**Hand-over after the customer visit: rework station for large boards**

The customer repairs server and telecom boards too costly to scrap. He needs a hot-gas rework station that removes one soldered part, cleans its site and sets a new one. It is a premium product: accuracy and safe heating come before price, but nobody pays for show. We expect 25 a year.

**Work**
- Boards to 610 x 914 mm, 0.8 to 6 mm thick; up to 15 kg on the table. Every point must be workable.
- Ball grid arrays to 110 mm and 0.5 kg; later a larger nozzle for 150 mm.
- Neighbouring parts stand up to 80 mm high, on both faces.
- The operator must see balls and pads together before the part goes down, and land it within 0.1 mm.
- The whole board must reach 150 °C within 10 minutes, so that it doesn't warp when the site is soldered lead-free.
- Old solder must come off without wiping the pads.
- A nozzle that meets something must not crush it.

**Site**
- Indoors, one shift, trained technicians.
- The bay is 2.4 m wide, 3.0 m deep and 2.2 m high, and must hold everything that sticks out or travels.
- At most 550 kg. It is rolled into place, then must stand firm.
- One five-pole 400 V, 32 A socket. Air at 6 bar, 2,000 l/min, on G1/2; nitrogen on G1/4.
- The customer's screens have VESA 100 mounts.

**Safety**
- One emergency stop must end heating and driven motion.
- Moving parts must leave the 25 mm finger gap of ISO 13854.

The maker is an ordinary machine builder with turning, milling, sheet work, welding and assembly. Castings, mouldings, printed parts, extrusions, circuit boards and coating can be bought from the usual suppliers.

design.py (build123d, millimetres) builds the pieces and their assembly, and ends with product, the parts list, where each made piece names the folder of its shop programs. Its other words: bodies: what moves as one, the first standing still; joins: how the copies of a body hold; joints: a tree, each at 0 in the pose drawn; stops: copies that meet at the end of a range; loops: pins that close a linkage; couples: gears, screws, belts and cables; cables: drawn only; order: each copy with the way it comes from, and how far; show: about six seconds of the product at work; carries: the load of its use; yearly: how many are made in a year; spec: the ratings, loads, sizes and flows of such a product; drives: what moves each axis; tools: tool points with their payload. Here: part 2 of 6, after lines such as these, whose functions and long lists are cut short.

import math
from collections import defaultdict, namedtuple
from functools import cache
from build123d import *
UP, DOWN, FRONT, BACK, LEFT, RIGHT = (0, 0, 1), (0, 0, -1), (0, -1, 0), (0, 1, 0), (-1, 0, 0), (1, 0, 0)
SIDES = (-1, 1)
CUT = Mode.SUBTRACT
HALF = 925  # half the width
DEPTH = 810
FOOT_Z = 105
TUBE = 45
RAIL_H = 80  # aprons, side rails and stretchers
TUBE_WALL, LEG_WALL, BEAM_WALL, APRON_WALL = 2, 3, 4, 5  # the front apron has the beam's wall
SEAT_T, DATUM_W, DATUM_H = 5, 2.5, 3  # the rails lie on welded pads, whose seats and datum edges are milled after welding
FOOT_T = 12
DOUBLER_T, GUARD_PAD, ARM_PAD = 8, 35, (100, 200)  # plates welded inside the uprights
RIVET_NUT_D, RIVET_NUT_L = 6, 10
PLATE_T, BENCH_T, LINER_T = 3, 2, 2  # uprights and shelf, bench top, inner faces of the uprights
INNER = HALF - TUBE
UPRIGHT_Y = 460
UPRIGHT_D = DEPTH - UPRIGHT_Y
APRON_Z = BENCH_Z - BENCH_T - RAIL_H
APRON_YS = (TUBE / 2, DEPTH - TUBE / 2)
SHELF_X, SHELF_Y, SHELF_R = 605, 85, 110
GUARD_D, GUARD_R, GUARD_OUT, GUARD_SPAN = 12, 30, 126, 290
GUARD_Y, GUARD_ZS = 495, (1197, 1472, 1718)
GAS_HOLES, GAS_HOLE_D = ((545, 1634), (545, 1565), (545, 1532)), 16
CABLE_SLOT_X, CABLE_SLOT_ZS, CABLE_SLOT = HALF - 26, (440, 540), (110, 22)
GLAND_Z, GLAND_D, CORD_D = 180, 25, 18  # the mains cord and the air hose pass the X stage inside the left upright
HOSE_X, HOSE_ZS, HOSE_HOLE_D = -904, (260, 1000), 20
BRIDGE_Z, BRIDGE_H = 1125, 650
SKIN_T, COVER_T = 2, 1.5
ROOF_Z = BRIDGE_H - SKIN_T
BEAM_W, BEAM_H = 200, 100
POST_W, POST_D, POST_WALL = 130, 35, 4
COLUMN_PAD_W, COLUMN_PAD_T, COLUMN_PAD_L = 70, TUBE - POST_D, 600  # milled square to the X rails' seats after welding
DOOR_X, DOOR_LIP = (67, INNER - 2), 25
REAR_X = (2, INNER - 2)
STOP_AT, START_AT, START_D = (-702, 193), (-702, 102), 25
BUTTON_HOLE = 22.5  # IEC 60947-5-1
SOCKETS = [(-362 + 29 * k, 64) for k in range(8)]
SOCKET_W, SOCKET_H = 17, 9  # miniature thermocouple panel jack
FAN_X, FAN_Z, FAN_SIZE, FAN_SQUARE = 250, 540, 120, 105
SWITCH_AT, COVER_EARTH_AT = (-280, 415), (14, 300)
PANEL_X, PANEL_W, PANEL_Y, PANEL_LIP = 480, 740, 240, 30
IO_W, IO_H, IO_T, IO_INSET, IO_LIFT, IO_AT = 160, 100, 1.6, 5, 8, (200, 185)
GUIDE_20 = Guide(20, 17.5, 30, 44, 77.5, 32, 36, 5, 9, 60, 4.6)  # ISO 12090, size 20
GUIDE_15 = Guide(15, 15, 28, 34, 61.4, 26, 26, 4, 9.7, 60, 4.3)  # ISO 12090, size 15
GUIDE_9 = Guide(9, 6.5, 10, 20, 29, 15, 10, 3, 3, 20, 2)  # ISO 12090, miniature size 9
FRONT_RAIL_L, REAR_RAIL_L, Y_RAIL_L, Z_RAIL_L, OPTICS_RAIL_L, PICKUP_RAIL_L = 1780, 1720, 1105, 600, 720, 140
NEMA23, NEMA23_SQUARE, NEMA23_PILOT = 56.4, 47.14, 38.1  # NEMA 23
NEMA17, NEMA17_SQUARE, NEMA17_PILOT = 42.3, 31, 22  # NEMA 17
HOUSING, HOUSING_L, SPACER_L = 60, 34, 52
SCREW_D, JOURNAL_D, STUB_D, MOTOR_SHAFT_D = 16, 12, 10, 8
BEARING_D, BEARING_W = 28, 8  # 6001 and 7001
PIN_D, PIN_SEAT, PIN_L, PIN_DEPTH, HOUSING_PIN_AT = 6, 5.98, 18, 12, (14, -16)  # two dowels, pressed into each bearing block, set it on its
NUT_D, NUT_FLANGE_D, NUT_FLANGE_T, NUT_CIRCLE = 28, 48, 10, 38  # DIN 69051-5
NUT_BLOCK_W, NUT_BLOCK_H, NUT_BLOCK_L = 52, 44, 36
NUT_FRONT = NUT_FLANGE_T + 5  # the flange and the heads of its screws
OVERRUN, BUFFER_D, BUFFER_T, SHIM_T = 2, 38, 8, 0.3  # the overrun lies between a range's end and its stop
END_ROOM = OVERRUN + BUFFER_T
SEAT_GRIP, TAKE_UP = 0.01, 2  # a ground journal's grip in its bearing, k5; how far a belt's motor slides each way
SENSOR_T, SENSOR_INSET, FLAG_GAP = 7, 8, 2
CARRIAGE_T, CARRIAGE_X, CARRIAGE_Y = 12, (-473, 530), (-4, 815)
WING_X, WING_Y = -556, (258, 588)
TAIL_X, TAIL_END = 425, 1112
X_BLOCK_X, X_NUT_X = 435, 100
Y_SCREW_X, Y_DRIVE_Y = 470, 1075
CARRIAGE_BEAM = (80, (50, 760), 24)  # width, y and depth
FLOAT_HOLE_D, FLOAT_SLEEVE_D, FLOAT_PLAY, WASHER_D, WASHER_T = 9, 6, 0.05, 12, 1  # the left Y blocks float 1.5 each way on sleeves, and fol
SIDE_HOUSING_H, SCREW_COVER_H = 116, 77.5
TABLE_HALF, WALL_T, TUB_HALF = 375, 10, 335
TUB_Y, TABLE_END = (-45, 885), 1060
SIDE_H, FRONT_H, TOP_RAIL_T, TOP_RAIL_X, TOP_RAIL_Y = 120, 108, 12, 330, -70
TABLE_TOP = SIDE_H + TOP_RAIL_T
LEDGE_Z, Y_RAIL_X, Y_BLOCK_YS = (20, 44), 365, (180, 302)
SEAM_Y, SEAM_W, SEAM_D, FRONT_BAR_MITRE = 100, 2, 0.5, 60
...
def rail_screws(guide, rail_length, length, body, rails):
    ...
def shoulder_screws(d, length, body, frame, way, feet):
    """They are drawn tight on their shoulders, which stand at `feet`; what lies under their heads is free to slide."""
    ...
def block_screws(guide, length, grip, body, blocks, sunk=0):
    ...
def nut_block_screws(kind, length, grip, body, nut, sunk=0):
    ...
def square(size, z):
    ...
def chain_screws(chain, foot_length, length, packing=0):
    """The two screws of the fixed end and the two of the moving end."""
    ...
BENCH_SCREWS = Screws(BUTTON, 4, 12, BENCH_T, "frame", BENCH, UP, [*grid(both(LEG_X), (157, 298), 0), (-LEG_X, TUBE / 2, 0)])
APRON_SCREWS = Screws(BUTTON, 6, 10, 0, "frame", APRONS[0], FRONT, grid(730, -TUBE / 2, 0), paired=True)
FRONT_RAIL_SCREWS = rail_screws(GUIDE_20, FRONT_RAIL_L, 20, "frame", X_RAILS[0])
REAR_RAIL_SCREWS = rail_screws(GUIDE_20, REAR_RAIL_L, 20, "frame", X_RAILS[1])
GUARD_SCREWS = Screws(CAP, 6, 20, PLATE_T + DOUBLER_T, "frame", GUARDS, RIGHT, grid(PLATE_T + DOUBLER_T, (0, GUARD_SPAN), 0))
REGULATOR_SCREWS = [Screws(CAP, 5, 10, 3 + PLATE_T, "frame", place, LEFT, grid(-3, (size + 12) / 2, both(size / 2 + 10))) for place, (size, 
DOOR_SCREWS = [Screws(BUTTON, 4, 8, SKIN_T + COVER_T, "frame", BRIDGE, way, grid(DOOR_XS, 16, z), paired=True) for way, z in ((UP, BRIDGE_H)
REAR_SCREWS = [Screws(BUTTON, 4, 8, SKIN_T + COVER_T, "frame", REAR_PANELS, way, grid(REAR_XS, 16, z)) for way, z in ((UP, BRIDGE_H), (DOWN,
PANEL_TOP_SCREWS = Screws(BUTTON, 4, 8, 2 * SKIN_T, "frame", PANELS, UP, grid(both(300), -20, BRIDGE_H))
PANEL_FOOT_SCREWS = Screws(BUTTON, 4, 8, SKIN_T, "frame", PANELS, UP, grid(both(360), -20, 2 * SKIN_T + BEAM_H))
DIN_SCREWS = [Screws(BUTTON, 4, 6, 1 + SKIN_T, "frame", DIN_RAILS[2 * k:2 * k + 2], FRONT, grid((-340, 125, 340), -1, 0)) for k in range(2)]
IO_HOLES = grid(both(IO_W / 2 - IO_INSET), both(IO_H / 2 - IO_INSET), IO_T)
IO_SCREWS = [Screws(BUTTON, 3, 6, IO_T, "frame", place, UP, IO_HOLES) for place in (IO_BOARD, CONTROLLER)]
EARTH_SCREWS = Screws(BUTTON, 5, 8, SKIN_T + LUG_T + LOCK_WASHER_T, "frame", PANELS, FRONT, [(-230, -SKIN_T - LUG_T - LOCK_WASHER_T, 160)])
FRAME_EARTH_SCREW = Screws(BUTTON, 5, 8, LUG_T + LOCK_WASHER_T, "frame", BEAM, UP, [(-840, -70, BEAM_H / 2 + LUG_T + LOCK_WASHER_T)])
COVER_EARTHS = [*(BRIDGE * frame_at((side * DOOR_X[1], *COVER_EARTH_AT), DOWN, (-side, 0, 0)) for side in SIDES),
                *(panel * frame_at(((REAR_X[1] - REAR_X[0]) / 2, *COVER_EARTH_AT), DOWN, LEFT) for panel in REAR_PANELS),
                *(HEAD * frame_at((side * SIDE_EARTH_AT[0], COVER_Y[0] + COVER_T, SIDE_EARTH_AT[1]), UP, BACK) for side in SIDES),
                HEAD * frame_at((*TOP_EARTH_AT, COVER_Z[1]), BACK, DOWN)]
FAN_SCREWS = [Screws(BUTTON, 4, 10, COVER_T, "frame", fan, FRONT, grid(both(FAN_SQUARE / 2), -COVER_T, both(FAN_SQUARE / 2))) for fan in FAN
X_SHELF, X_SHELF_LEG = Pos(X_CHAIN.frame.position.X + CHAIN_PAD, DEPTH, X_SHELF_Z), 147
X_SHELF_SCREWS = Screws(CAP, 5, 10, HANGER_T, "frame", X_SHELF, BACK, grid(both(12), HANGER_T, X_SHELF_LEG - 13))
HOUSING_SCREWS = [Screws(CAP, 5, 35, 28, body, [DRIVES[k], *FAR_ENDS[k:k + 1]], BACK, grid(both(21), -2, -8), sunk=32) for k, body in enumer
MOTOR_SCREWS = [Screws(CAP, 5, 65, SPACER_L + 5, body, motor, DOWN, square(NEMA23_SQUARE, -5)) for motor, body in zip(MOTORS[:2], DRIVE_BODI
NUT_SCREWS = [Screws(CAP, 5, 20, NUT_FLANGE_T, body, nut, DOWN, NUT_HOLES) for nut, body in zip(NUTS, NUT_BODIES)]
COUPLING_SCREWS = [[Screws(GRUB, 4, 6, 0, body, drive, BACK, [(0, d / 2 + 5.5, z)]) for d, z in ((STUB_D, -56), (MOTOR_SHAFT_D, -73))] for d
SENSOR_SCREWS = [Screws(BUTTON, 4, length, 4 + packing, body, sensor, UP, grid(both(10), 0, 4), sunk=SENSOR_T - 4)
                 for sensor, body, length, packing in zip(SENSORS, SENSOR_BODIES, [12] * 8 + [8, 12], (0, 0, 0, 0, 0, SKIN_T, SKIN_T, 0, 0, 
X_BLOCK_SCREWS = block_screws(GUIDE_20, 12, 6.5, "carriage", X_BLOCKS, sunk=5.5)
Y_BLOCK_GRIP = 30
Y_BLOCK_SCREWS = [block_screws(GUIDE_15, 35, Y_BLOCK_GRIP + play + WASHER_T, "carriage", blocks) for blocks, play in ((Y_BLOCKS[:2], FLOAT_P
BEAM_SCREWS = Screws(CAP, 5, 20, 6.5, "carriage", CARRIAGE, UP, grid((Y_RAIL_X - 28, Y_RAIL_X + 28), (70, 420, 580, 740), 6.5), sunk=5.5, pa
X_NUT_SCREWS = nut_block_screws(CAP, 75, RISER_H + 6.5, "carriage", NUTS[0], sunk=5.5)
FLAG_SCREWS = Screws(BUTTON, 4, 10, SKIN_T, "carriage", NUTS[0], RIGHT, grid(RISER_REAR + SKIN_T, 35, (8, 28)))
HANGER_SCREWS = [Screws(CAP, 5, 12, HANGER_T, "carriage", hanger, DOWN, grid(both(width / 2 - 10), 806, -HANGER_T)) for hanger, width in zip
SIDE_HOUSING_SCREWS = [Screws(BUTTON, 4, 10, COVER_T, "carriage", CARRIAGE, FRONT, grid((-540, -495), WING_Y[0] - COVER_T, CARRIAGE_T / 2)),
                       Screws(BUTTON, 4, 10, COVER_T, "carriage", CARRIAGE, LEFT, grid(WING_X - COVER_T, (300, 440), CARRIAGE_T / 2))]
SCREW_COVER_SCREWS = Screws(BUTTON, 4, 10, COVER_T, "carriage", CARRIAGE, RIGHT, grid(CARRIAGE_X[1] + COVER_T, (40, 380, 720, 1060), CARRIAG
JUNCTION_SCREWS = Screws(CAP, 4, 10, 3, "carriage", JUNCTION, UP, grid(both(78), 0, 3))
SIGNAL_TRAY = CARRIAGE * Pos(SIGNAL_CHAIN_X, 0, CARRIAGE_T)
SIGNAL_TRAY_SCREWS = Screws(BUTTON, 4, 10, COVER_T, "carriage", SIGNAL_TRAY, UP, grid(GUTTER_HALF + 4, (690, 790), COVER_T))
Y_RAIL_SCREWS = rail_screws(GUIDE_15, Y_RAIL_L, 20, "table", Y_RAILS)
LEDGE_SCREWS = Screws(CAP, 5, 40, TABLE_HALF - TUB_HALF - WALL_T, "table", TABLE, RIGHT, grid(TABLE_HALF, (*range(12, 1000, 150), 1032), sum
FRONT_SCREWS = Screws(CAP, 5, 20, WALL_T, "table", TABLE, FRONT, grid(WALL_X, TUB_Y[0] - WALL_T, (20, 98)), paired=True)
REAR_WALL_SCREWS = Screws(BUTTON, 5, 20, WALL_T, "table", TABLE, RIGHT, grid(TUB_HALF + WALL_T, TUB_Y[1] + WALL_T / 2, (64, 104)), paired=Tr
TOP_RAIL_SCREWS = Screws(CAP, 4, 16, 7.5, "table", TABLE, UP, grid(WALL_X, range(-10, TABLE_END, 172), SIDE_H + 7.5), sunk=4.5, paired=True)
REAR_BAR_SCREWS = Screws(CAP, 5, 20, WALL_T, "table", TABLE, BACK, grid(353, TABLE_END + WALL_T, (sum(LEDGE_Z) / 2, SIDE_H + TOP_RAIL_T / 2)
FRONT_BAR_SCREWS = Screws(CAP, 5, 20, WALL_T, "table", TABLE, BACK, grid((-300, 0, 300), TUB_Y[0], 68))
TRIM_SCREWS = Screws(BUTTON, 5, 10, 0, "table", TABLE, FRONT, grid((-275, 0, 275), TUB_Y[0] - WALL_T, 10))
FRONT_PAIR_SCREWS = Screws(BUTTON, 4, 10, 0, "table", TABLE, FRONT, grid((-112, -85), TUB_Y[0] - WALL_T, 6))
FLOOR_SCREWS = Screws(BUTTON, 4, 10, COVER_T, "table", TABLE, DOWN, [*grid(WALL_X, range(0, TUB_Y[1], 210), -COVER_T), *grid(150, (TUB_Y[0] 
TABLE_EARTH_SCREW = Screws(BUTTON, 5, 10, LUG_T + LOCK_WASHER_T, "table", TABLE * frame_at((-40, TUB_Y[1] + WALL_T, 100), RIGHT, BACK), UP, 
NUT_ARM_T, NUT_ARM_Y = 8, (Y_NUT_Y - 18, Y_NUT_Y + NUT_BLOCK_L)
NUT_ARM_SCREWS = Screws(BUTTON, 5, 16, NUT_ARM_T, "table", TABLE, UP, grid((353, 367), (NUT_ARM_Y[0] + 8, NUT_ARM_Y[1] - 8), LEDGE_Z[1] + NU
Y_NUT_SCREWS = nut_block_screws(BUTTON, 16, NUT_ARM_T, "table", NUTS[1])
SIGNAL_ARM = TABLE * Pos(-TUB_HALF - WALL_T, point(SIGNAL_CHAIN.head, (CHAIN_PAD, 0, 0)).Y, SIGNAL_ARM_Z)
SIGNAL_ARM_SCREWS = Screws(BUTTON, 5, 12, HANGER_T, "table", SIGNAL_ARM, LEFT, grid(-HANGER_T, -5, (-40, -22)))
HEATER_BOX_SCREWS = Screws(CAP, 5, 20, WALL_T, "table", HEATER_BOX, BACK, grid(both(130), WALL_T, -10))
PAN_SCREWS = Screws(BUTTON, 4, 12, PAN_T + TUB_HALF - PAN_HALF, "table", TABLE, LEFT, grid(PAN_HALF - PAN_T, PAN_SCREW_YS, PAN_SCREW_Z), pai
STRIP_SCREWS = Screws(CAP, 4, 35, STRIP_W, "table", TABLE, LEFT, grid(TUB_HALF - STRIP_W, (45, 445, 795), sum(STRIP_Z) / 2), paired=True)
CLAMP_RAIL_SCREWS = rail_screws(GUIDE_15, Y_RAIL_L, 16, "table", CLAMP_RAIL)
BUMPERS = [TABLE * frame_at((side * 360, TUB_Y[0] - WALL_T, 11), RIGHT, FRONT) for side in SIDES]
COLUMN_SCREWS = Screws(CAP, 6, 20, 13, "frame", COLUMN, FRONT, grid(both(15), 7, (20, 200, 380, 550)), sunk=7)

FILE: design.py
BRAKE_HUB_SCREW = Screws(GRUB, 3, 4, 0, "z screw", BRAKE, RIGHT, [(BRAKE_STUB_D / 2 + 3.5, 0, -4)])
CAP_SCREWS = Screws(BUTTON, 3, 10, CAP_WALL, "frame", COLUMN, RIGHT, grid(TOP_PLATE_HALF + CAP_WALL, (-30, 50), COLUMN_H + TOP_PLATE_T / 2), paired=True)
CHAIN_PLATE_SCREWS = Screws(BUTTON, 4, 12, HANGER_T, "frame", DRIVES[2], BACK, grid(both(10), HOUSING / 2 + HANGER_T, -SENSOR_INSET))
Z_BLOCK_SCREWS = block_screws(GUIDE_15, 40, PAD_T + HEAD_T, "head", Z_BLOCKS)
Z_NUT_SCREWS = nut_block_screws(CAP, 20, HEAD_T, "head", NUTS[2])
ARM_X = COLUMN_HALF + HEAD_T / 2
ARM_REAR_SCREWS = Screws(CAP, 6, 25, HEAD_T, "head", HEAD, RIGHT, grid(COLUMN_HALF + HEAD_T, Z_CARRIAGE_Y + HEAD_T / 2, (324, 362, 400)), paired=True)
ARM_FRONT_SCREWS = Screws(CAP, 6, 20, 5.5, "head", HEAD, FRONT, grid(ARM_X, HEAD_PLATE_Y + 6.5, (308, 352, 396)), sunk=6.5, paired=True)
CHEEK_SCREWS = Screws(CAP, 4, 20, HEAD_T, "head", HEAD, BACK, grid(NOTCH_HALF + CHEEK_T / 2, HEAD_PLATE_Y + HEAD_T, (115, 200, 282)), paired=True)
DECK_SCREWS = Screws(BUTTON, 4, 16, CHEEK_T, "head", HEAD, RIGHT, grid(NOTCH_HALF + CHEEK_T, (-75, 0, 45), DECK_Z + DECK_T / 2), paired=True)
PLENUM_SCREWS = shoulder_screws(8, DECK_Z + DECK_T - INSULATION_Z, "plenum", HEAD, UP, square(2 * HANGER_AT, INSULATION_Z))
NOZZLE_SCREWS = shoulder_screws(4, FLANGE_T, "plenum", HEAD, DOWN, grid(*map(both, KEYHOLE_AT), PLENUM_Z))
COVER_SIDE_SCREWS = Screws(BUTTON, 4, 10, COVER_T, "head", HEAD, RIGHT, grid(COVER_HALF, HEAD_PLATE_Y + HEAD_T / 2, (217, 420)), paired=True)
COVER_FRONT_SCREWS = Screws(BUTTON, 5, 8, 2 * COVER_T, "head", HEAD, FRONT, grid(149, COVER_Y[0], (114, 415)), paired=True)
COVER_TOP_SCREWS = Screws(BUTTON, 4, 10, COVER_T, "head", HEAD, UP, grid(120, HEAD_PLATE_Y + HEAD_T / 2, COVER_Z[1]), paired=True)
HEAD_TERMINALS = HEAD * frame_at((-132, HEAD_PLATE_Y, 400), UP, FRONT)
HEAD_TERMINAL_SCREWS = Screws(CAP, 4, 10, 3, "head", HEAD_TERMINALS, UP, grid(both(78), 0, 3))
PICKUP_RAIL_SCREWS = rail_screws(GUIDE_9, PICKUP_RAIL_L, 10, "head", PICKUP_RAIL)
PICKUP_STOP_SCREWS = Screws(CAP, 4, 10, 0, "head", PICKUP_RAIL, UP, grid((0, PICKUP_RAIL_L), -8.5, 0))  # their heads stop the blocks
PICKUP_BLOCK_SCREWS = block_screws(GUIDE_9, 8, 5, "pickup", PICKUP_BLOCKS, sunk=3)
SPINDLE_BLOCK_SCREWS = Screws(CAP, 4, 50, 43, "pickup", PICKUP, FRONT, grid(19.5, PICKUP_PLATE_Y - 43, (13, 27)), sunk=49, paired=True)
THETA_PLATE_SCREWS = Screws(BUTTON, 3, 10, THETA_PLATE_T, "pickup", PICKUP, UP, grid(both(9), -20, CELL_Z))
THETA_MOTOR_SCREWS = Screws(BUTTON, 3, 8, THETA_PLATE_T, "pickup", THETA_MOTOR, UP, square(NEMA17_SQUARE, THETA_PLATE_T))
CELL_SCREWS = Screws(CAP, 4, 25, CELL + THETA_PLATE_T, "pickup", PICKUP, UP, grid((-3, 9), CELL_Y, CELL_Z + CELL))
NUT_PLATE_T = 6
NUT_PLATE_SCREWS = Screws(BUTTON, 4, 16, NUT_PLATE_T, "pickup", LEAD_NUT, UP, grid(both(6), CELL_Y - LEAD_AT[1], NUT_PLATE_T))
LEAD_NUT_SCREWS = Screws(CAP, 3, 8, 3.5, "pickup", LEAD_NUT, DOWN, grid(both(8), 0, -3.5))
LEAD_SHELF_T = 10
LEAD_MOTOR_SCREWS = Screws(CAP, 3, 10, 6.5, "head", LEAD_MOTOR, UP, square(NEMA17_SQUARE, 6.5), sunk=3.5)
LEAD_SHELF_SCREWS = Screws(CAP, 4, 20, HEAD_T, "head", HEAD, BACK, grid((LEAD_AT[0] - 14, LEAD_AT[0] + 14), HEAD_PLATE_Y + HEAD_T, LEAD_MOTOR_Z - LEAD_SHELF_T / 2))
SPINDLE_SCREW_ZS = (-30, -18)
SPINDLE_SCREWS = Screws(GRUB, 4, 5, 0, "spindle", PICKUP, FRONT, grid(0, -PICKUP_TUBE_D / 2 - 5, SPINDLE_SCREW_ZS))
THETA_PULLEY_SCREWS = [Screws(GRUB, 3, 4, 0, body, frame, FRONT, [(0, -d / 2 - 3.5, z)]) for body, frame, d, z in (("spindle", PICKUP, JOURNAL_D, SPINDLE_BLOCK_H + 10.5), ("theta motor", THETA_MOTOR, 5, 10.5))]
CYLINDER_SCREWS = Screws(CAP, 5, 40, 30, "head", SCAVENGER, FRONT, grid(both(9), -15, (24, CYLINDER_L - 20)))
SCAVENGER_FOOT = SCAVENGER * Pos(0, 0, -STANDOFF_H - SCAVENGER_L)
SCAVENGER_SCREWS = Screws(CAP, 4, 70, SCAVENGER_L + STANDOFF_H, "scavenger", SCAVENGER_FOOT, DOWN, grid(both(9.5), 8, 0))
GAS_SLEEVE_D, TIP_D, CUP_SPIGOT_D = 12, 6, 12
TIP_SCREWS = [Screws(GRUB, 4, length, 0, "scavenger", SCAVENGER_FOOT, RIGHT, [(d / 2 + length, y, z)]) for d, length, y, z in ((GAS_SLEEVE_D, 8, 0, 4), (TIP_D, 10, 0, 28), (CUP_SPIGOT_D, 8, -8, CUP_Z))]
HEIGHT_SENSOR_SCREWS = Screws(CAP, 3, 25, HEIGHT_SENSOR_T, "head", HEIGHT_SENSOR, UP, grid(both(18), 0, HEIGHT_SENSOR_T))

# optics
OPTICS_RAIL_SCREWS = rail_screws(GUIDE_15, OPTICS_RAIL_L, 20, "frame", OPTICS_RAILS)
OPTICS_BLOCK_SCREWS = block_screws(GUIDE_15, 20, OPTICS_ARM_T, "optics", OPTICS_BLOCKS)
LEAD_BRACKET_SCREWS = Screws(CAP, 4, 60, 2 * -OPTICS_SCREW_Z + SKIN_T, "frame", LEAD_BRACKETS, FRONT, grid(both(27), OPTICS_SCREW_Z, LEAD_BRACKET_T / 2))
OPTICS_MOTOR_SCREWS = Screws(CAP, 3, 16, LEAD_BRACKET_T, "frame", LEAD_BRACKETS[1], UP, square(NEMA17_SQUARE, LEAD_BRACKET_T))
OPTICS_NUT_HALF = UPRIGHT_Y + OPTICS_SCREW_Y - HEAD_Y - OPTICS_ARM_END
OPTICS_NUT_SCREWS = Screws(CAP, 3, 12, 5, "optics", OPTICS_NUT, DOWN, grid(both(12.5), 0, -5))
OPTICS_NUT_BLOCK_SCREWS = Screws(CAP, 4, 60, OPTICS_NUT_HALF + 18, "optics", OPTICS_NUT, LEFT, grid(-18, -11.5, (26, 42)))
BOX_ARM_SCREWS = Screws(CAP, 5, 20, BOX_WALL, "optics", OPTICS, FRONT, grid((30, 90), BOX_Y - BOX_WALL, OPTICS_ARM_Z - OPTICS_ARM_T / 2), paired=True)
MIRROR_MOUNT = OPTICS * frame_at((0, BOX_Y, BOX_H / 2), LEFT, BACK)
MIRROR_SCREWS = Screws(CAP, 4, 25, MIRROR_SPRING_L + BOX_WALL + MIRROR_GAP, "optics", MIRROR_MOUNT, UP, grid(both(15), 0, MIRROR_SPRING_L))
MIRROR_ADJUSTERS = [MIRROR_MOUNT * Pos(u, v, 0) for u, v in ADJUSTERS]
BOX_SCREWS = Screws(BUTTON, 4, 16, BOX_WALL, "optics", OPTICS, RIGHT, grid(BOX_X, both(BOX_Y - BOX_WALL / 2), (40, 115)), paired=True)
BEARER_SCREWS = Screws(BUTTON, 4, 16, BOX_WALL, "optics", SPLITTER_PLACE, RIGHT, grid(BOX_X, both(50), -6), paired=True)
LID_SCREWS = [Screws(BUTTON, 3, 10, BOX_LID, "optics", lid, UP, grid(BOX_X - BOX_WALL / 2, both(90), 0), paired=True) for lid in LIDS]
LAMP_SCREWS = [Screws(BUTTON, 3, 6, LAMP_T, "optics", LAMPS[2 * k:2 * k + 2], DOWN, grid(0, both(LAMP_HOLES / 2), 0)) for k in range(2)]
SHIELD_SCREWS = Screws(BUTTON, 3, 6, COVER_T, "optics", OPTICS, UP, grid(70, SHIELD_Y + 13, BOX_H + COVER_T), paired=True)
CAMERA_BOX_SCREWS = Screws(CAP, 4, 50, CAMERA_D - 5, "optics", OPTICS, FRONT, grid((CAMERA_X[0] + 6, CAMERA_X[1] - 6), -BOX_Y - CAMERA_D + 5, (CAMERA_Z[0] + 6, CAMERA_Z[1] - 6)), sunk=5)
CAMERA = OPTICS * Pos(0, -BOX_Y - CAMERA_D + CAMERA_WALL, BOX_H / 2)
CAMERA_SCREWS = Screws(BUTTON, 3, 8, CAMERA_WALL, "optics", CAMERA, FRONT, grid((60, 82), -CAMERA_WALL, 0))
KNOB = CAMERA * frame_at((78, -CAMERA_WALL, 26), RIGHT, FRONT)

# chains
X_CHAIN_SCREWS, OPTICS_CHAIN_SCREWS = chain_screws(X_CHAIN, 8, 8), chain_screws(OPTICS_CHAIN, 8, 8)
SIGNAL_CHAIN_SCREWS, POWER_CHAIN_SCREWS = chain_screws(SIGNAL_CHAIN, 10, 8), chain_screws(POWER_CHAIN, 8, 10)
CHAIN_SPACER_T = 16
Z_CHAIN_SCREWS = chain_screws(Z_CHAIN, 8, 25, CHAIN_SPACER_T)
OPTICS_ANGLES = [Pos(point(OPTICS_CHAIN.foot, (LINK_PITCH - CHAIN_PAD, 0, -13)).X, 598, BRIDGE_Z), Pos(point(OPTICS_CHAIN.head, (CHAIN_PAD, 0, 0)).X, 498 + HANGER_T, OPTICS_Z + OPTICS_ARM_Z - OPTICS_ARM_T)]
OPTICS_ANGLE_SCREWS = [Screws(BUTTON, 4, 12, HANGER_T + packing, body, angle, DOWN, grid(both(9), y, -HANGER_T)) for angle, body, packing, y in zip(OPTICS_ANGLES, ("frame", "optics"), (SKIN_T, 0), (24, -24))]
OPTICS_TRAY_SCREWS = Screws(BUTTON, 4, 8, COVER_T + SKIN_T, "frame", WORLD, DOWN, grid((OPTICS_TAB_X + 20, OPTICS_TRAY_X[1] - 20), OPTICS_TRAY_Y[1] + 18, BRIDGE_Z - COVER_T))

# console
WALL_PLATE_SCREWS = Screws(CAP, 6, 16, 6 + PLATE_T, "frame", MONITOR_ARM, RIGHT, grid(6, both(30), both(70)))
VESA_SCREWS = Screws(CAP, 4, 16, CONSOLE_POST_T + 5, "frame", CONSOLE, BACK, grid(both(VESA / 2), MONITOR_D + CONSOLE_POST_T + 5, both(VESA / 2)))
TRAY_SCREWS = Screws(CAP, 5, 12, CONSOLE_POST_T + TRAY_T, "frame", CONSOLE, BACK, grid(both(40), MONITOR_D + CONSOLE_POST_T, (-192, -174)))
KEYBOARD = TRAY_DECK * Pos(-52, -135, TRAY_T)
KNOB_BOX_Y, CONSOLE_KNOB_XS, CONSOLE_KNOB_Z = 8, (-46, 30), -188
KNOB_BOX_SCREW = Screws(BUTTON, 3, 6, 0, "frame", CONSOLE, FRONT, [(sum(CONSOLE_KNOB_XS) / 2, KNOB_BOX_Y, CONSOLE_KNOB_Z)])
KEYBOARD_SCREWS = Screws(BUTTON, 4, 10, TRAY_T, "frame", KEYBOARD, DOWN, grid(both(110), 0, -TRAY_T))


# ---------------------------------------------------------------- features
def block(x, y, z, mode=Mode.ADD):
    """A box between two x, two y and two z."""
    low, high = zip(*map(sorted, (x, y, z)))
    with Locations(low):
        Box(*(b - a for a, b in zip(low, high)), align=Align.MIN, mode=mode)


def rod(starts, way, d, length, mode=Mode.ADD):
    """A cylinder from each of the points along the way."""
    with Locations(*(Plane(start, z_dir=way) for start in (starts if isinstance(starts, list) else [starts]))):
        Cylinder(d / 2, length, align=(Align.CENTER, Align.CENTER, Align.MIN), mode=mode)


def bore(starts, way, d, depth):
    rod(starts, way, d, depth, CUT)


def seat(start, way, d, depth):
    """A bore that something is fitted into, with a lead-in at its mouth."""
    bore(start, way, d, depth)
    with Locations(Plane(start, z_dir=way)):
        Cone(d / 2 + LEAD_IN, d / 2 - LEAD_IN, 2 * LEAD_IN, align=(Align.CENTER, Align.CENTER, Align.MIN), mode=CUT)


def sink(seats, d, depth):
    """A hole that goes down from each seat."""
    with Locations(*seats):
        Cylinder(d / 2, depth, align=(Align.CENTER, Align.CENTER, Align.MAX), mode=CUT)


def outline(corners):
    """A sketch through corners (u, v), or (u, v, radius)."""
    with BuildSketch() as sketch:
        with BuildLine():
            Polyline(*(corner[:2] for corner in corners), close=True)
        make_face()
        for u, v, *radius in corners:
            if radius:
                fillet(sketch.vertices().sort_by_distance((u, v, 0))[0], radius[0])
    return sketch.sketch


def rounded(u, v, radius):
    return [(u[0], v[0], radius), (u[1], v[0], radius), (u[1], v[1], radius), (u[0], v[1], radius)]


def push(axis, sketch, span, mode=Mode.ADD):
    """Extrudes a sketch along an axis over a span. The sketch is drawn in (y, z) for X, (x, z) for Y and (x, y) for Z."""
    low, high = sorted(span)
    plane, way = {"X": (Plane.YZ.offset(low), RIGHT), "Y": (Plane.XZ.offset(-low), BACK), "Z": (Plane.XY.offset(low), UP)}[axis]
    extrude(plane * sketch, high - low, dir=way, mode=mode)


def prism(axis, corners, span, mode=Mode.ADD):
    push(axis, outline(corners), span, mode)


def slots(axis, centres, length, width, span, angle=0):
    with BuildSketch() as sketch:
        with Locations(*centres):
            SlotOverall(length, width, rotation=angle)
    push(axis, sketch.sketch, span, CUT)


def tube(axis, w, h, wall, span):
    """Square or rectangular hollow section about an axis."""
    with BuildSketch() as section:
        RectangleRounded(w, h, 1.5 * wall)
        RectangleRounded(w - 2 * wall, h - 2 * wall, 0.5 * wall, mode=CUT)
    push(axis, section.sketch, span)


def folded(axis, path, t, span, radius=None):
    """Sheet folded along an axis. The path is the face outside the first bend; the inside radius is one thickness, unless another is given."""
    points, inside = [Vector(*p) for p in path], radius or t
    ways = [(b - a).normalized() for a, b in zip(points, points[1:])]
    turns = [math.copysign(1, a.cross(b).Z) for a, b in zip(ways, ways[1:])]
    normals = [Vector(-w.Y, w.X) * turns[0] for w in ways]
    mitres = [normals[0], *((a + b) / (1 + a.dot(b)) for a, b in zip(normals, normals[1:])), normals[-1]]
    radii = [(), *((inside + t if turn == turns[0] else inside,) for turn in turns), ()]
    near = [(p.X, p.Y, *r) for p, r in zip(points, radii)]
    far = [((p + m * t).X, (p + m * t).Y, *(2 * inside + t - v for v in r)) for p, m, r in zip(points, mitres, radii)]
    prism(axis, near + far[::-1], span)


def relieved(span, t):
    """What is left of a flange's length between two corner reliefs."""
    return (min(span) + 3 * t, max(span) - 3 * t)


def turned(steps):
    """A piece of revolution about z from its half section (radius, z)."""
    revolve(Plane.XZ * outline(steps), Axis.Z)


def clearance(frame, *joints):
    for screws in joints:
        sink(screws.seats(frame), CLEAR[screws.d], screws.grip)
        if screws.sunk:
            sink(screws.seats(frame, -screws.sunk), COUNTERBORE[screws.d], screws.sunk)


def tap(seats, d, depth, through=False):
    """A thread at its major diameter; under a blind one the tap drill goes two pitches further."""
    sink(seats, d, depth)
    if not through:
        sink(seats, round(d - PITCH[d] + 0.01, 1), depth + math.ceil(2 * PITCH[d]))


def tapped(frame, *joints, through=0):
    """The threads of these screws: blind, or through a wall of that thickness."""
    for screws in joints:
        tap(screws.seats(frame, screws.grip), screws.d, through or math.ceil(screws.reach + 2 * PITCH[screws.d]), bool(through))


def pin_seats(frame, pins):
    """The blind holes that a block's dowels are pressed into; the drill goes 1 further than the reamer."""
    seats = [frame.inverse() * pin for pin in pins]
    sink(seats, PIN_SEAT, PIN_DEPTH)
    sink(seats, round(PIN_SEAT - 0.2, 1), PIN_DEPTH + 1)


def pin_holes(frame, pins, through):
    """The reamed holes in a base that the dowels slide into."""
    for pin in pins:
        seat((frame.inverse() * pin).position, heading(frame.inverse() * pin, UP), PIN_D, through)


def clinch_holes(frame, *joints):
    for screws in joints:
        sink(screws.seats(frame), CLINCH[screws.d][0], screws.grip)

def belt_slots(frame, screws, angle):
    """Slots along which a motor is drawn back to tension its belt."""
    seats = [seat.position for seat in screws.seats(frame)]
    slots("Z", [(at.X, at.Y) for at in seats], SLOT_W[screws.d] + 2 * TAKE_UP, SLOT_W[screws.d], (seats[0].Z - screws.grip, seats[0].Z), angle)


def growth_slots(frame, screws, centre, play, z):
    """Slots for shoulder screws. They point at the centre, which stays in its place as the piece grows with the heat."""
    width = SHOULDERS[screws.d].d + SLOT_PLAY
    for at in (seat.position for seat in screws.seats(frame)):
        slots("Z", [(at.X, at.Y)], width + 2 * play, width, z, math.degrees(math.atan2(at.Y - centre[1], at.X - centre[0])))


def earth_hole(frame, stud):
    bore((frame.inverse() * stud).position, heading(frame.inverse() * stud, UP), 5, COVER_T)


LEAD_IN, SLOT_W, SLOT_PLAY = 0.5, {3: 3.5, 5: 5.5}, 0.3
CLINCH = {4: (5.4, 7.9), 5: (6.4, 8.7)}  # shank and body of a self-clinching nut


# ---------------------------------------------------------------- welded frame
def make_tube(axis, w, h, span, wall=TUBE_WALL):
    with BuildPart() as piece:
        tube(axis, w, h, wall, span)
    return piece.part


def make_front_leg():
    return make_tube("Z", TUBE, TUBE, (0, APRON_Z - FOOT_Z - FOOT_T), LEG_WALL)


def make_side_post():
    return make_tube("Z", TUBE, TUBE, (0, APRON_Z - FOOT_Z - RAIL_H))


def make_low_rail():
    return make_tube("Y", TUBE, RAIL_H, both((UPRIGHT_Y - TUBE) / 2))


def make_stretcher():
    return make_tube("X", TUBE, RAIL_H, both(INNER))


def make_bench_bearer():
    return make_tube("Y", TUBE, TUBE, both(DEPTH / 2 - TUBE))


def make_side_rail():
    with BuildPart() as rail:
        tube("Y", TUBE, RAIL_H, TUBE_WALL, both((UPRIGHT_Y - TUBE) / 2))
        sink(BENCH_SCREWS.seats(SIDE_RAILS[0], BENCH_T), RIVET_NUT_D, TUBE_WALL)
    return rail.part


def make_front_apron():
    with BuildPart() as apron:
        tube("X", TUBE, RAIL_H, BEAM_WALL, both(HALF - PLATE_T))
        tapped(APRONS[0], BENCH_SCREWS, APRON_SCREWS, through=BEAM_WALL)
        tapped(APRONS[0], FRONT_RAIL_SCREWS, through=SEAT_T + BEAM_WALL)
    return apron.part


def make_rear_apron():
    with BuildPart() as apron:
        tube("X", TUBE, RAIL_H, APRON_WALL, both(INNER))
        tapped(APRONS[1], HOUSING_SCREWS[0], X_SHELF_SCREWS, through=APRON_WALL)
        tapped(APRONS[1], REAR_RAIL_SCREWS, through=SEAT_T + APRON_WALL)
        pin_holes(APRONS[1], PINS[0] + PINS[3], APRON_WALL)
    return apron.part


def make_rail_pad(guide, length):
    """The rail is pushed against the datum edge as its screws are drawn tight."""
    half = guide.width / 2
    with BuildPart() as pad:
        block((0, length), both(half + DATUM_W), (-SEAT_T, 0))
        block((0, length), (half, half + DATUM_W), (0, DATUM_H))
        bore(grid(rail_holes(guide, length), 0, 0), DOWN, guide.screw, SEAT_T)
    return pad.part


def make_front_rail_pad():
    return make_rail_pad(GUIDE_20, FRONT_RAIL_L)


def make_rear_rail_pad():
    return make_rail_pad(GUIDE_20, REAR_RAIL_L)


def make_optics_rail_pad():
    return make_rail_pad(GUIDE_15, OPTICS_RAIL_L)


def make_apron_cap():
    with BuildPart() as cap:
        prism("X", rounded(both(TUBE / 2), both(RAIL_H / 2), 1.5 * BEAM_WALL), both(PLATE_T / 2))
    return cap.part


def make_foot(y):
    """The plate that closes a leg or an upright and takes the caster's M12 stem."""
    with BuildPart() as foot:
        prism("Z", rounded(both(TUBE / 2), y, 4), (0, FOOT_T))
        bore((0, 0, 0), UP, 12, FOOT_T)
    return foot.part


def make_leg_foot():
    return make_foot(both(TUBE / 2))


def make_upright_foot():
    return make_foot((TUBE / 2 - UPRIGHT_D, TUBE / 2))


def upright_channel(side):
    folded("Z", [(-side * TUBE, 0), (0, 0), (0, UPRIGHT_D), (-side * TUBE, UPRIGHT_D)], PLATE_T, (0, UPRIGHT_H))
    slots("Y", [(side * (CABLE_SLOT_X - HALF), CABLE_SLOT_ZS[SIDES.index(side)] - FOOT_Z - FOOT_T)], *CABLE_SLOT, (UPRIGHT_D - PLATE_T, UPRIGHT_D), 90)


def make_left_upright():
    with BuildPart() as upright:
        upright_channel(-1)
        clearance(UPRIGHTS[0], GUARD_SCREWS)
        clinch_holes(UPRIGHTS[0], *REGULATOR_SCREWS)
        bore([(0, y - UPRIGHT_Y, z - FOOT_Z - FOOT_T) for y, z in GAS_HOLES], RIGHT, GAS_HOLE_D, PLATE_T)
        bore((HALF - CABLE_SLOT_X, UPRIGHT_D, GLAND_Z - FOOT_Z - FOOT_T), FRONT, GLAND_D + 0.5, PLATE_T)
        bore([(HALF + HOSE_X, UPRIGHT_D, z - FOOT_Z - FOOT_T) for z in HOSE_ZS], FRONT, HOSE_HOLE_D, PLATE_T)
    return upright.part


def make_right_upright():
    with BuildPart() as upright:
        upright_channel(1)
        clearance(UPRIGHTS[1], WALL_PLATE_SCREWS)
    return upright.part


def make_guard_pad():
    """Spreads a pull on a loop guard into the upright's sheet."""
    with BuildPart() as pad:
        block((PLATE_T, PLATE_T + DOUBLER_T), both(GUARD_PAD / 2), both(GUARD_PAD / 2))
        clearance(GUARDS[0], GUARD_SCREWS)
    return pad.part


def make_arm_pad():
    """Takes the monitor arm's screws and its moment."""
    with BuildPart() as pad:
        prism("X", rounded(both(ARM_PAD[0] / 2), both(ARM_PAD[1] / 2), 10), (-PLATE_T - DOUBLER_T, -PLATE_T))
        tapped(MONITOR_ARM, WALL_PLATE_SCREWS, through=DOUBLER_T)
    return pad.part


def make_upright_liner():
    """Closes the channel; its windows lead cables and tubes into the bridge."""
    bridge = BRIDGE_Z - FOOT_Z - FOOT_T
    with BuildPart() as liner:
        block(both(LINER_T / 2), (PLATE_T, UPRIGHT_D - PLATE_T), (0, UPRIGHT_H))
        prism("X", rounded((24, 130), (bridge + 120, bridge + 240), 15), both(PLATE_T), CUT)
        prism("X", rounded((60, 140), (bridge + 380, bridge + 540), 15), both(PLATE_T), CUT)
        bore(grid(-PLATE_T, (GUARD_Y - UPRIGHT_Y, GUARD_Y + GUARD_SPAN - UPRIGHT_Y), [z - FOOT_Z - FOOT_T for z in GUARD_ZS]), RIGHT, 14, 2 * PLATE_T)
    return liner.part


def make_computer_shelf():
    left = SHELF_X - INNER
    with BuildPart() as shelf:
        prism("Z", [(left, SHELF_Y, SHELF_R), (35, SHELF_Y, 5), (35, UPRIGHT_Y - TUBE - 5, 3), (-1, UPRIGHT_Y - TUBE - 5, 3), (-1, DEPTH - 10, 3), (left, DEPTH - 10, 5)], (0, PLATE_T))
    return shelf.part


def make_bench_top():
    """Lies between the two rail pads."""
    edge, pad = GUIDE_20.width / 2 + DATUM_W + 1, X_RAILS[0].position.X - 1
    front, rear = APRON_YS[0] + edge, APRON_YS[1] - edge
    right = [(HALF, UPRIGHT_Y - 0.5, 2), (INNER - 0.5, UPRIGHT_Y - 0.5), (INNER - 0.5, rear, 2)]
    with BuildPart() as top:
        prism("Z", [(-HALF, 0, 3), (pad, 0, 2), (pad, front), (HALF, front, 3), *right, *((-x, *rest) for x, *rest in right[::-1])], (-BENCH_T, 0))
        clearance(BENCH, BENCH_SCREWS)
    return top.part


def make_loop_guard():
    with BuildPart() as guard:
        with BuildLine() as path:
            FilletPolyline((0, 0, 0), (-GUARD_OUT, 0, 0), (-GUARD_OUT, GUARD_SPAN, 0), (0, GUARD_SPAN, 0), radius=GUARD_R)
        with BuildSketch(Plane.YZ):
            Circle(GUARD_D / 2)
        sweep(path=path.line)
        tapped(GUARDS[0], GUARD_SCREWS)
    return guard.part


# ---------------------------------------------------------------- bridge
def make_bridge_beam():
    with BuildPart() as beam:
        tube("X", BEAM_W, BEAM_H, BEAM_WALL, both(INNER))
        tapped(BEAM, LEAD_BRACKET_SCREWS, PANEL_FOOT_SCREWS, FRAME_EARTH_SCREW, OPTICS_ANGLE_SCREWS[0], OPTICS_TRAY_SCREWS, *SENSOR_SCREWS[5:7], through=BEAM_WALL)
        tapped(BEAM, OPTICS_RAIL_SCREWS, through=SEAT_T + BEAM_WALL)
    return beam.part


def make_centre_post():
    return make_tube("Z", POST_W, POST_D, (SKIN_T, ROOF_Z), POST_WALL)


def make_column_pad():
    with BuildPart() as pad:
        block(both(COLUMN_PAD_W / 2), (COLUMN_T, COLUMN_T + COLUMN_PAD_T), (0, COLUMN_PAD_L))
        tapped(COLUMN, COLUMN_SCREWS, through=COLUMN_PAD_T)
        bore(grid(0, COLUMN_T, DOWEL_ZS), BACK, DOWEL_SEAT, COLUMN_PAD_T)
    return pad.part


FLOOR_HOLES, ROOF_HOLE, DOOR_HOLE = ((520, 295), (760, 295)), (0, 135), (115, 540)  # cable ways
FLOOR_HOLE_D, ROOF_HOLE_D, PANEL_HOLE_D, DOOR_NOTCH = 40, 25, 60, (34, 72)
NOTCH_EDGE = DOOR_X[0] + 3 * COVER_T


def make_bridge_floor():
    with BuildPart() as floor:
        block(both(INNER), (0, UPRIGHT_D), (0, SKIN_T))
        prism("Z", rounded((20 - INNER, OPTICS_TAB_X - 5), (TUBE + 6, OPTICS_RAIL_YS[1] + 15), 5), (0, SKIN_T), CUT)  # under the beam, for the rail pads
        clearance(BRIDGE, LEAD_BRACKET_SCREWS, DOOR_SCREWS[1], REAR_SCREWS[1], OPTICS_ANGLE_SCREWS[0], OPTICS_TRAY_SCREWS, *SENSOR_SCREWS[5:7])
        bore([(x, y, 0) for x, y in FLOOR_HOLES], UP, FLOOR_HOLE_D, SKIN_T)
    return floor.part


def make_bridge_roof():
    with BuildPart() as roof:
        prism("Z", rounded(both(HALF), (0, UPRIGHT_D), 2 * PLATE_T), (ROOF_Z, BRIDGE_H))
        clearance(BRIDGE, DOOR_SCREWS[0], REAR_SCREWS[0], PANEL_TOP_SCREWS)
        bore((*ROOF_HOLE, ROOF_Z), UP, ROOF_HOLE_D, SKIN_T)
    return roof.part


def door_pan(x):
    """A panel of the bridge's full height with a lip turned back on all four edges."""
    z = (SKIN_T, ROOF_Z)
    folded("X", [(DOOR_LIP, z[0]), (0, z[0]), (0, z[1]), (DOOR_LIP, z[1])], COVER_T, relieved(x, COVER_T))
    folded("Z", [(x[0], DOOR_LIP), (x[0], 0), (x[1], 0), (x[1], DOOR_LIP)], COVER_T, relieved(z, COVER_T))


def make_left_door():
    with BuildPart() as door:
        door_pan((-DOOR_X[1], -DOOR_X[0]))
        clinch_holes(BRIDGE, *DOOR_SCREWS)
        bore([(x, 0, z) for x, z in (STOP_AT, START_AT)], BACK, BUTTON_HOLE, COVER_T)
        with Locations(*((x, 0, z) for x, z in SOCKETS)):
            Box(SOCKET_W, 2 * COVER_T, SOCKET_H, mode=CUT)
        earth_hole(BRIDGE, COVER_EARTHS[0])
    return door.part


def door_notch(grown=0):
    """Open toward the centre post, so that the door comes off the head's cables."""
    (x, z), (w, h) = DOOR_HOLE, (size / 2 + grown for size in DOOR_NOTCH)
    return [(NOTCH_EDGE, z - h), (x + w, z - h, 12 + grown), (x + w, z + h, 12 + grown), (NOTCH_EDGE, z + h)]


def make_right_door():
    with BuildPart() as door:
        door_pan(DOOR_X)
        clinch_holes(BRIDGE, *DOOR_SCREWS)
        prism("Y", door_notch(), (0, COVER_T), CUT)
        block((DOOR_X[0], NOTCH_EDGE), (0, DOOR_LIP), (DOOR_HOLE[1] - DOOR_NOTCH[1] / 2, ROOF_Z), CUT)
        earth_hole(BRIDGE, COVER_EARTHS[1])
    return door.part


def rear_pan():
    door_pan(both((REAR_X[1] - REAR_X[0]) / 2))
    clinch_holes(REAR_PANELS[0], *REAR_SCREWS)
    clearance(REAR_PANELS[0], FAN_SCREWS[0])
    for z in range(-48, 49, 12):
        slots("Y", [(FAN_X, FAN_Z + z)], 2 * round(math.sqrt(56 ** 2 - z ** 2)), 7, (0, COVER_T))
    slots("Y", [(x, z) for x in (-300, -170) for z in range(120, 205, 12)], 110, 7, (0, COVER_T))
    earth_hole(REAR_PANELS[0], COVER_EARTHS[2])


def make_mains_panel():
    with BuildPart() as panel:
        rear_pan()
        bore((SWITCH_AT[0], 0, SWITCH_AT[1]), BACK, BUTTON_HOLE, COVER_T)
    return panel.part


def make_rear_panel():
    with BuildPart() as panel:
        rear_pan()
    return panel.part


PANEL_HOLES = ((-300, 190), (40, 190), (320, 415))


def make_electric_panel():
    low = SKIN_T + BEAM_H
    with BuildPart() as panel:
        folded("X", [(-PANEL_LIP, low), (0, low), (0, ROOF_Z), (-PANEL_LIP, ROOF_Z)], SKIN_T, both(PANEL_W / 2))
        clearance(PANELS[0], PANEL_FOOT_SCREWS)
        clinch_holes(PANELS[0], PANEL_TOP_SCREWS, DIN_SCREWS[0], EARTH_SCREWS)
        sink(IO_SCREWS[0].seats(PANELS[0], IO_T + IO_LIFT), 4.2, SKIN_T)
        slots("Y", [(x, z) for x in range(-300, 301, 150) for z in (125, 582, 602, 622)], 110, 12, (-SKIN_T, 0))  # both fans blow in; their air passes the devices from top to bottom, and leaves by the rear panels' slots
        bore([(x, 0, z) for x, z in PANEL_HOLES], FRONT, PANEL_HOLE_D, SKIN_T)
    return panel.part


def make_heater_control_board():
    with BuildPart() as board:
        block(both(IO_W / 2), both(IO_H / 2), (0, IO_T))
        bore(IO_HOLES, DOWN, 3.2, IO_T)
    return board.part


# ---------------------------------------------------------------- ball screw drives, all
def make_screw_housing():
    """Holds a pair of angular-contact bearings at the motor's end, and one floating bearing at the far end."""
    with BuildPart() as housing:
        block(both(HOUSING / 2), both(HOUSING / 2), (-HOUSING_L, 0))
        seat((0, 0, -HOUSING_L), UP, BEARING_D, 2 * BEARING_W + SHIM_T)
        bore((0, 0, -HOUSING_L), UP, 24, HOUSING_L)
        clearance(DRIVES[0], HOUSING_SCREWS[0])
        tapped(DRIVES[0], MOTOR_SCREWS[0], SENSOR_SCREWS[0])
        pin_seats(DRIVES[0], PINS[0])
    return housing.part


def make_motor_spacer():
    """Centres the motor, presses the outer rings, and lets a key reach the coupling."""
    back = -HOUSING_L - SPACER_L
    with BuildPart() as spacer:
        block(both(HOUSING / 2), both(HOUSING / 2), (back, -HOUSING_L))
        seat((0, 0, back), UP, NEMA23_PILOT + 0.1, SPACER_L - 10)
        bore((0, 0, back), UP, 24, SPACER_L)
        clearance(DRIVES[0], MOTOR_SCREWS[0])
        bore([point(DRIVES[0].inverse() * screw.places[0], (0, 0, 0)) for screw in COUPLING_SCREWS[0]], BACK, 10, HOUSING / 2)
    return spacer.part


def make_nut_block():
    with BuildPart() as nut_block:
        block(both(NUT_BLOCK_W / 2), both(NUT_BLOCK_H / 2), (0, NUT_BLOCK_L))
        seat((0, 0, 0), UP, NUT_D, NUT_BLOCK_L)
        tapped(NUTS[0], NUT_SCREWS[0], X_NUT_SCREWS)
    return nut_block.part


def make_nut_riser():
    with BuildPart() as riser:
        block((-NUT_BLOCK_W / 2, RISER_REAR), (NUT_BLOCK_H / 2, NUT_BLOCK_H / 2 + RISER_H), (0, NUT_BLOCK_L))
        clearance(NUTS[0], X_NUT_SCREWS)
        tapped(NUTS[0], FLAG_SCREWS)
    return riser.part


def make_limit_flag():
    """Its ends reach the X sensors as the range ends."""
    left, right = -NUT_FRONT - END_ROOM - SENSOR_INSET, NUT_BLOCK_L + END_ROOM + SENSOR_INSET
    with BuildPart() as flag:
        prism("X", [(-10, left, 2), (10, left, 2), (10, 0, 4), (45, 0, 4), (45, NUT_BLOCK_L, 4), (10, NUT_BLOCK_L, 4), (10, right, 2), (-10, right, 2)], (RISER_REAR, RISER_REAR + SKIN_T))
        clearance(NUTS[0], FLAG_SCREWS)
    return flag.part


# ---------------------------------------------------------------- X carriage
def make_carriage_plate():
    (left, right), (front, rear), tab = CARRIAGE_X, CARRIAGE_Y, DEPTH + HOUSING - 2
    with BuildPart() as plate:
        prism("Z", [(left, front, 3), (right, front), (right, TAIL_END, 6), (TAIL_X, TAIL_END, 6), (TAIL_X, rear, 20), (X_NUT_X + 35, rear, 10), (X_NUT_X + 35, tab, 6),
                    (X_NUT_X - 35, tab, 6), (X_NUT_X - 35, rear, 10), (WING_X, rear, 6), (WING_X, WING_Y[0], 3), (left, WING_Y[0])], (0, CARRIAGE_T))
        for y in ((80, 375), (435, 730)):
            prism("Z", rounded(both(315), y, 30), (0, CARRIAGE_T), CUT)
        clearance(CARRIAGE, X_BLOCK_SCREWS, BEAM_SCREWS, X_NUT_SCREWS)
        sink([seat for screws in Y_BLOCK_SCREWS for seat in screws.seats(CARRIAGE)], FLOAT_HOLE_D, Y_BLOCK_SCREWS[0].grip)
        tapped(CARRIAGE, HOUSING_SCREWS[1], *HANGER_SCREWS, JUNCTION_SCREWS, SIGNAL_TRAY_SCREWS, SIGNAL_CHAIN_SCREWS[0], *SENSOR_SCREWS[2:4], through=CARRIAGE_T)
        tapped(CARRIAGE, *SIDE_HOUSING_SCREWS, SCREW_COVER_SCREWS)
        pin_holes(CARRIAGE, PINS[1] + PINS[4], CARRIAGE_T)
    return plate.part


def make_carriage_beam():
    width, y, depth = CARRIAGE_BEAM
    frame = CARRIAGE * Pos(Y_RAIL_X, 0, 0)
    with BuildPart() as beam:
        block(both(width / 2), y, (-depth, 0))
        holes = [(seat.position.X, seat.position.Y, -depth) for seat in Y_BLOCK_SCREWS[1].seats(frame)]
        bore(holes, UP, FLOAT_HOLE_D, depth)
        bore(holes, UP, WASHER_D + FLOAT_HOLE_D - FLOAT_SLEEVE_D, depth + CARRIAGE_T - Y_BLOCK_GRIP)
        tapped(frame, BEAM_SCREWS)
    return beam.part


def make_side_housing():
    left, right, y, top = WING_X - COVER_T, CARRIAGE_X[0] - 2, (WING_Y[0] - COVER_T, WING_Y[1] + COVER_T), SIDE_HOUSING_H
    with BuildPart() as housing:
        folded("X", [(y[0], 0), (y[0], top), (y[1], top), (y[1], CARRIAGE_T + 1)], COVER_T, (left + 3 * COVER_T, right))
        folded("Y", [(left, 0), (left, top), (right, top)], COVER_T, relieved(y, COVER_T))
        slots("Y", [(SIGNAL_CHAIN_X, CARRIAGE_T + 4)], 64, 52, (WING_Y[1], y[1]), 90)
        clearance(CARRIAGE, *SIDE_HOUSING_SCREWS)
    return housing.part


def make_screw_cover():
    right, front, top = CARRIAGE_X[1] + COVER_T, CARRIAGE_Y[0] - COVER_T, SCREW_COVER_H
    with BuildPart() as cover:
        folded("Y", [(right, 0), (right, top), (TAIL_X, top)], COVER_T, (front + 3 * COVER_T, TAIL_END))
        folded("X", [(front, 0), (front, top), (TAIL_END, top)], COVER_T, (TAIL_X, right - 3 * COVER_T))
        clearance(CARRIAGE, SCREW_COVER_SCREWS)
    return cover.part


def make_hanger(k, chain_end):
    riser = CARRIAGE_Y[1] + 11
    with BuildPart() as hanger:
        folded("X", [(796, 0), (riser, 0), (riser, -HANGER_DROP), (HANGER_ENDS[k], -HANGER_DROP)], HANGER_T, both(HANGER_WS[k] / 2))
        clearance(HANGERS[k], HANGER_SCREWS[k])
        tapped(HANGERS[k], chain_end, through=HANGER_T)
    return hanger.part


def make_chain_lug():
    """Carries the moving end of the X chain, and leaves its last link room to turn."""
    return make_hanger(0, X_CHAIN_SCREWS[1])


def make_chain_hanger():
    """Carries the fixed end of the power chain, and its tray."""
    return make_hanger(1, POWER_CHAIN_SCREWS[0])


def make_chain_shelf():
    """Carries the fixed end of the X chain, and its tray."""
    rear = HANGER_ENDS[0] - DEPTH
    with BuildPart() as shelf:
        folded("X", [(0, X_SHELF_LEG), (0, -HANGER_T), (rear, -HANGER_T)], HANGER_T, both(22))
        block((-GUTTER_LAP, 0), (X_CHAIN_Y - DEPTH - GUTTER_HALF, rear), (-HANGER_T, 0))
        clearance(X_SHELF, X_SHELF_SCREWS)
        tapped(X_SHELF, X_CHAIN_SCREWS[0], through=HANGER_T)
    return shelf.part


def make_gutter(axis, span):
    with BuildPart() as tray:
        folded(axis, [(-GUTTER_HALF, GUTTER_H), (-GUTTER_HALF, 0), (GUTTER_HALF, 0), (GUTTER_HALF, GUTTER_H)], COVER_T, span)
    return tray.part


def make_x_tray():
    return make_gutter("X", X_TRAY_X)


def make_power_tray():
    return make_gutter("Y", POWER_TRAY_Y)


def make_signal_tray():
    with BuildPart() as tray:
        folded("Y", [(-GUTTER_HALF, GUTTER_H), (-GUTTER_HALF, 0), (GUTTER_HALF + 10, 0)], COVER_T, SIGNAL_TRAY_Y)
        clearance(SIGNAL_TRAY, SIGNAL_TRAY_SCREWS)
    return tray.part


def make_chain_arm():
    with BuildPart() as arm:
        folded("Y", [(0, -50), (0, 0), (SIGNAL_CHAIN_X + TUB_HALF + WALL_T - 40, 0)], HANGER_T, (-22, 12))
        clearance(SIGNAL_ARM, SIGNAL_ARM_SCREWS)
        tapped(SIGNAL_ARM, SIGNAL_CHAIN_SCREWS[1], through=HANGER_T)
    return arm.part


# ---------------------------------------------------------------- table
SIDE_CABLE_HOLE, SPOT_HOSE_HOLE = (985, 85), (80, 78)

def table_side(side):
    """Runs the whole length of the Y rail, and carries the table's overhang."""
    block((side * TUB_HALF, side * (TUB_HALF + WALL_T)), (TUB_Y[0], TABLE_END), (0, SIDE_H))
    tapped(TABLE, LEDGE_SCREWS, PAN_SCREWS, STRIP_SCREWS, SIGNAL_ARM_SCREWS, CLAMP_RAIL_SCREWS, through=WALL_T)
    tapped(TABLE, FRONT_SCREWS, TOP_RAIL_SCREWS, FLOOR_SCREWS)
    clearance(TABLE, REAR_WALL_SCREWS)


def make_left_side():
    with BuildPart() as side:
        table_side(-1)
        bore((-TUB_HALF, *SIDE_CABLE_HOLE), LEFT, 25, WALL_T)
        block((-TUB_HALF - WALL_T, SEAM_D - TUB_HALF - WALL_T), (SEAM_Y - SEAM_W / 2, SEAM_Y + SEAM_W / 2), (0, SIDE_H), CUT)
    return side.part


def make_right_side():
    with BuildPart() as side:
        table_side(1)
    return side.part


def make_ledge(side):
    """Carries a Y rail on its underside."""
    with BuildPart() as ledge:
        block((side * (TUB_HALF + WALL_T), side * TABLE_HALF), (TUB_Y[0], TABLE_END), LEDGE_Z)
        clearance(TABLE, LEDGE_SCREWS)
        tapped(TABLE, Y_RAIL_SCREWS, REAR_BAR_SCREWS, NUT_ARM_SCREWS)
    return ledge.part


def make_left_ledge():
    return make_ledge(-1)


def make_right_ledge():
    return make_ledge(1)


def make_top_rail(side):
    with BuildPart() as rail:
        block((side * TOP_RAIL_X, side * TABLE_HALF), (TOP_RAIL_Y, TABLE_END), (SIDE_H, TABLE_TOP))
        clearance(TABLE, TOP_RAIL_SCREWS)
        tapped(TABLE, REAR_BAR_SCREWS)
    return rail.part


def make_left_top_rail():
    return make_top_rail(-1)


def make_right_top_rail():
    return make_top_rail(1)


def make_table_front():
    with BuildPart() as front:
        block(both(TABLE_HALF), (TUB_Y[0] - WALL_T, TUB_Y[0]), (0, FRONT_H))
        clearance(TABLE, FRONT_SCREWS, FRONT_BAR_SCREWS)
        tapped(TABLE, TRIM_SCREWS, FRONT_PAIR_SCREWS, through=WALL_T)
        tapped(TABLE, FLOOR_SCREWS)
        tap([TABLE.inverse() * bumper for bumper in BUMPERS], 6, WALL_T, through=True)
    return front.part


FRONT_BAR_HALF, FRONT_BAR_D = 355, 27
FRONT_BAR_SECTION = [(TUB_Y[0] - WALL_T - out, z) for out, z in ((0, 50), (0, 86), (FRONT_BAR_D - 9, 86), (FRONT_BAR_D, 77), (FRONT_BAR_D, 54), (FRONT_BAR_D - 4, 50))]


def make_front_bar():
    back, short = TUB_Y[0] - WALL_T, FRONT_BAR_HALF - FRONT_BAR_D * math.tan(math.radians(FRONT_BAR_MITRE))
    with BuildPart() as bar:
        prism("X", FRONT_BAR_SECTION, both(FRONT_BAR_HALF))
        for side in SIDES:
            prism("Z", [(side * FRONT_BAR_HALF, back), (side * FRONT_BAR_HALF, back - FRONT_BAR_D), (side * short, back - FRONT_BAR_D)], (0, FRONT_H), CUT)
        tapped(TABLE, FRONT_BAR_SCREWS)
    return bar.part


def make_rear_wall():
    with BuildPart() as wall:
        block(both(TUB_HALF), (TUB_Y[1], TUB_Y[1] + WALL_T), (0, SIDE_H))
        tapped(TABLE, REAR_WALL_SCREWS, FLOOR_SCREWS)
        tapped(TABLE, TABLE_EARTH_SCREW, through=WALL_T)
        bore([(-GALLERY_X, TUB_Y[1], HEATER_Z), (SPOT_HOSE_HOLE[0], TUB_Y[1], SPOT_HOSE_HOLE[1])], BACK, SERVICE_HOLE_D, WALL_T)
        bore((BUSH_AT[0], TUB_Y[1], BUSH_AT[1]), BACK, BUSH_D + BUSH_PLAY, WALL_T)
    return wall.part


def make_table_floor():
    """Keeps hands off the heater's pan, and spreads what heat comes through the mat into the walls."""
    with BuildPart() as floor:
        prism("Z", rounded(both(TUB_HALF + WALL_T), (TUB_Y[0] - WALL_T, TUB_Y[1] + WALL_T), 2), (-COVER_T, 0))
        clearance(TABLE, FLOOR_SCREWS)
    return floor.part


def make_rear_bar():
    with BuildPart() as bar:
        block(both(TABLE_HALF), (TABLE_END, TABLE_END + WALL_T), (LEDGE_Z[0], TABLE_TOP))
        clearance(TABLE, REAR_BAR_SCREWS, HEATER_BOX_SCREWS)
        tapped(TABLE, POWER_CHAIN_SCREWS[1])
    return bar.part


def make_nut_arm():
    with BuildPart() as arm:
        prism("Z", rounded((TUB_HALF + WALL_T, Y_SCREW_X + NUT_BLOCK_W / 2 + 3), NUT_ARM_Y, 4), (LEDGE_Z[1], LEDGE_Z[1] + NUT_ARM_T))
        clearance(TABLE, NUT_ARM_SCREWS, Y_NUT_SCREWS)
    return arm.part
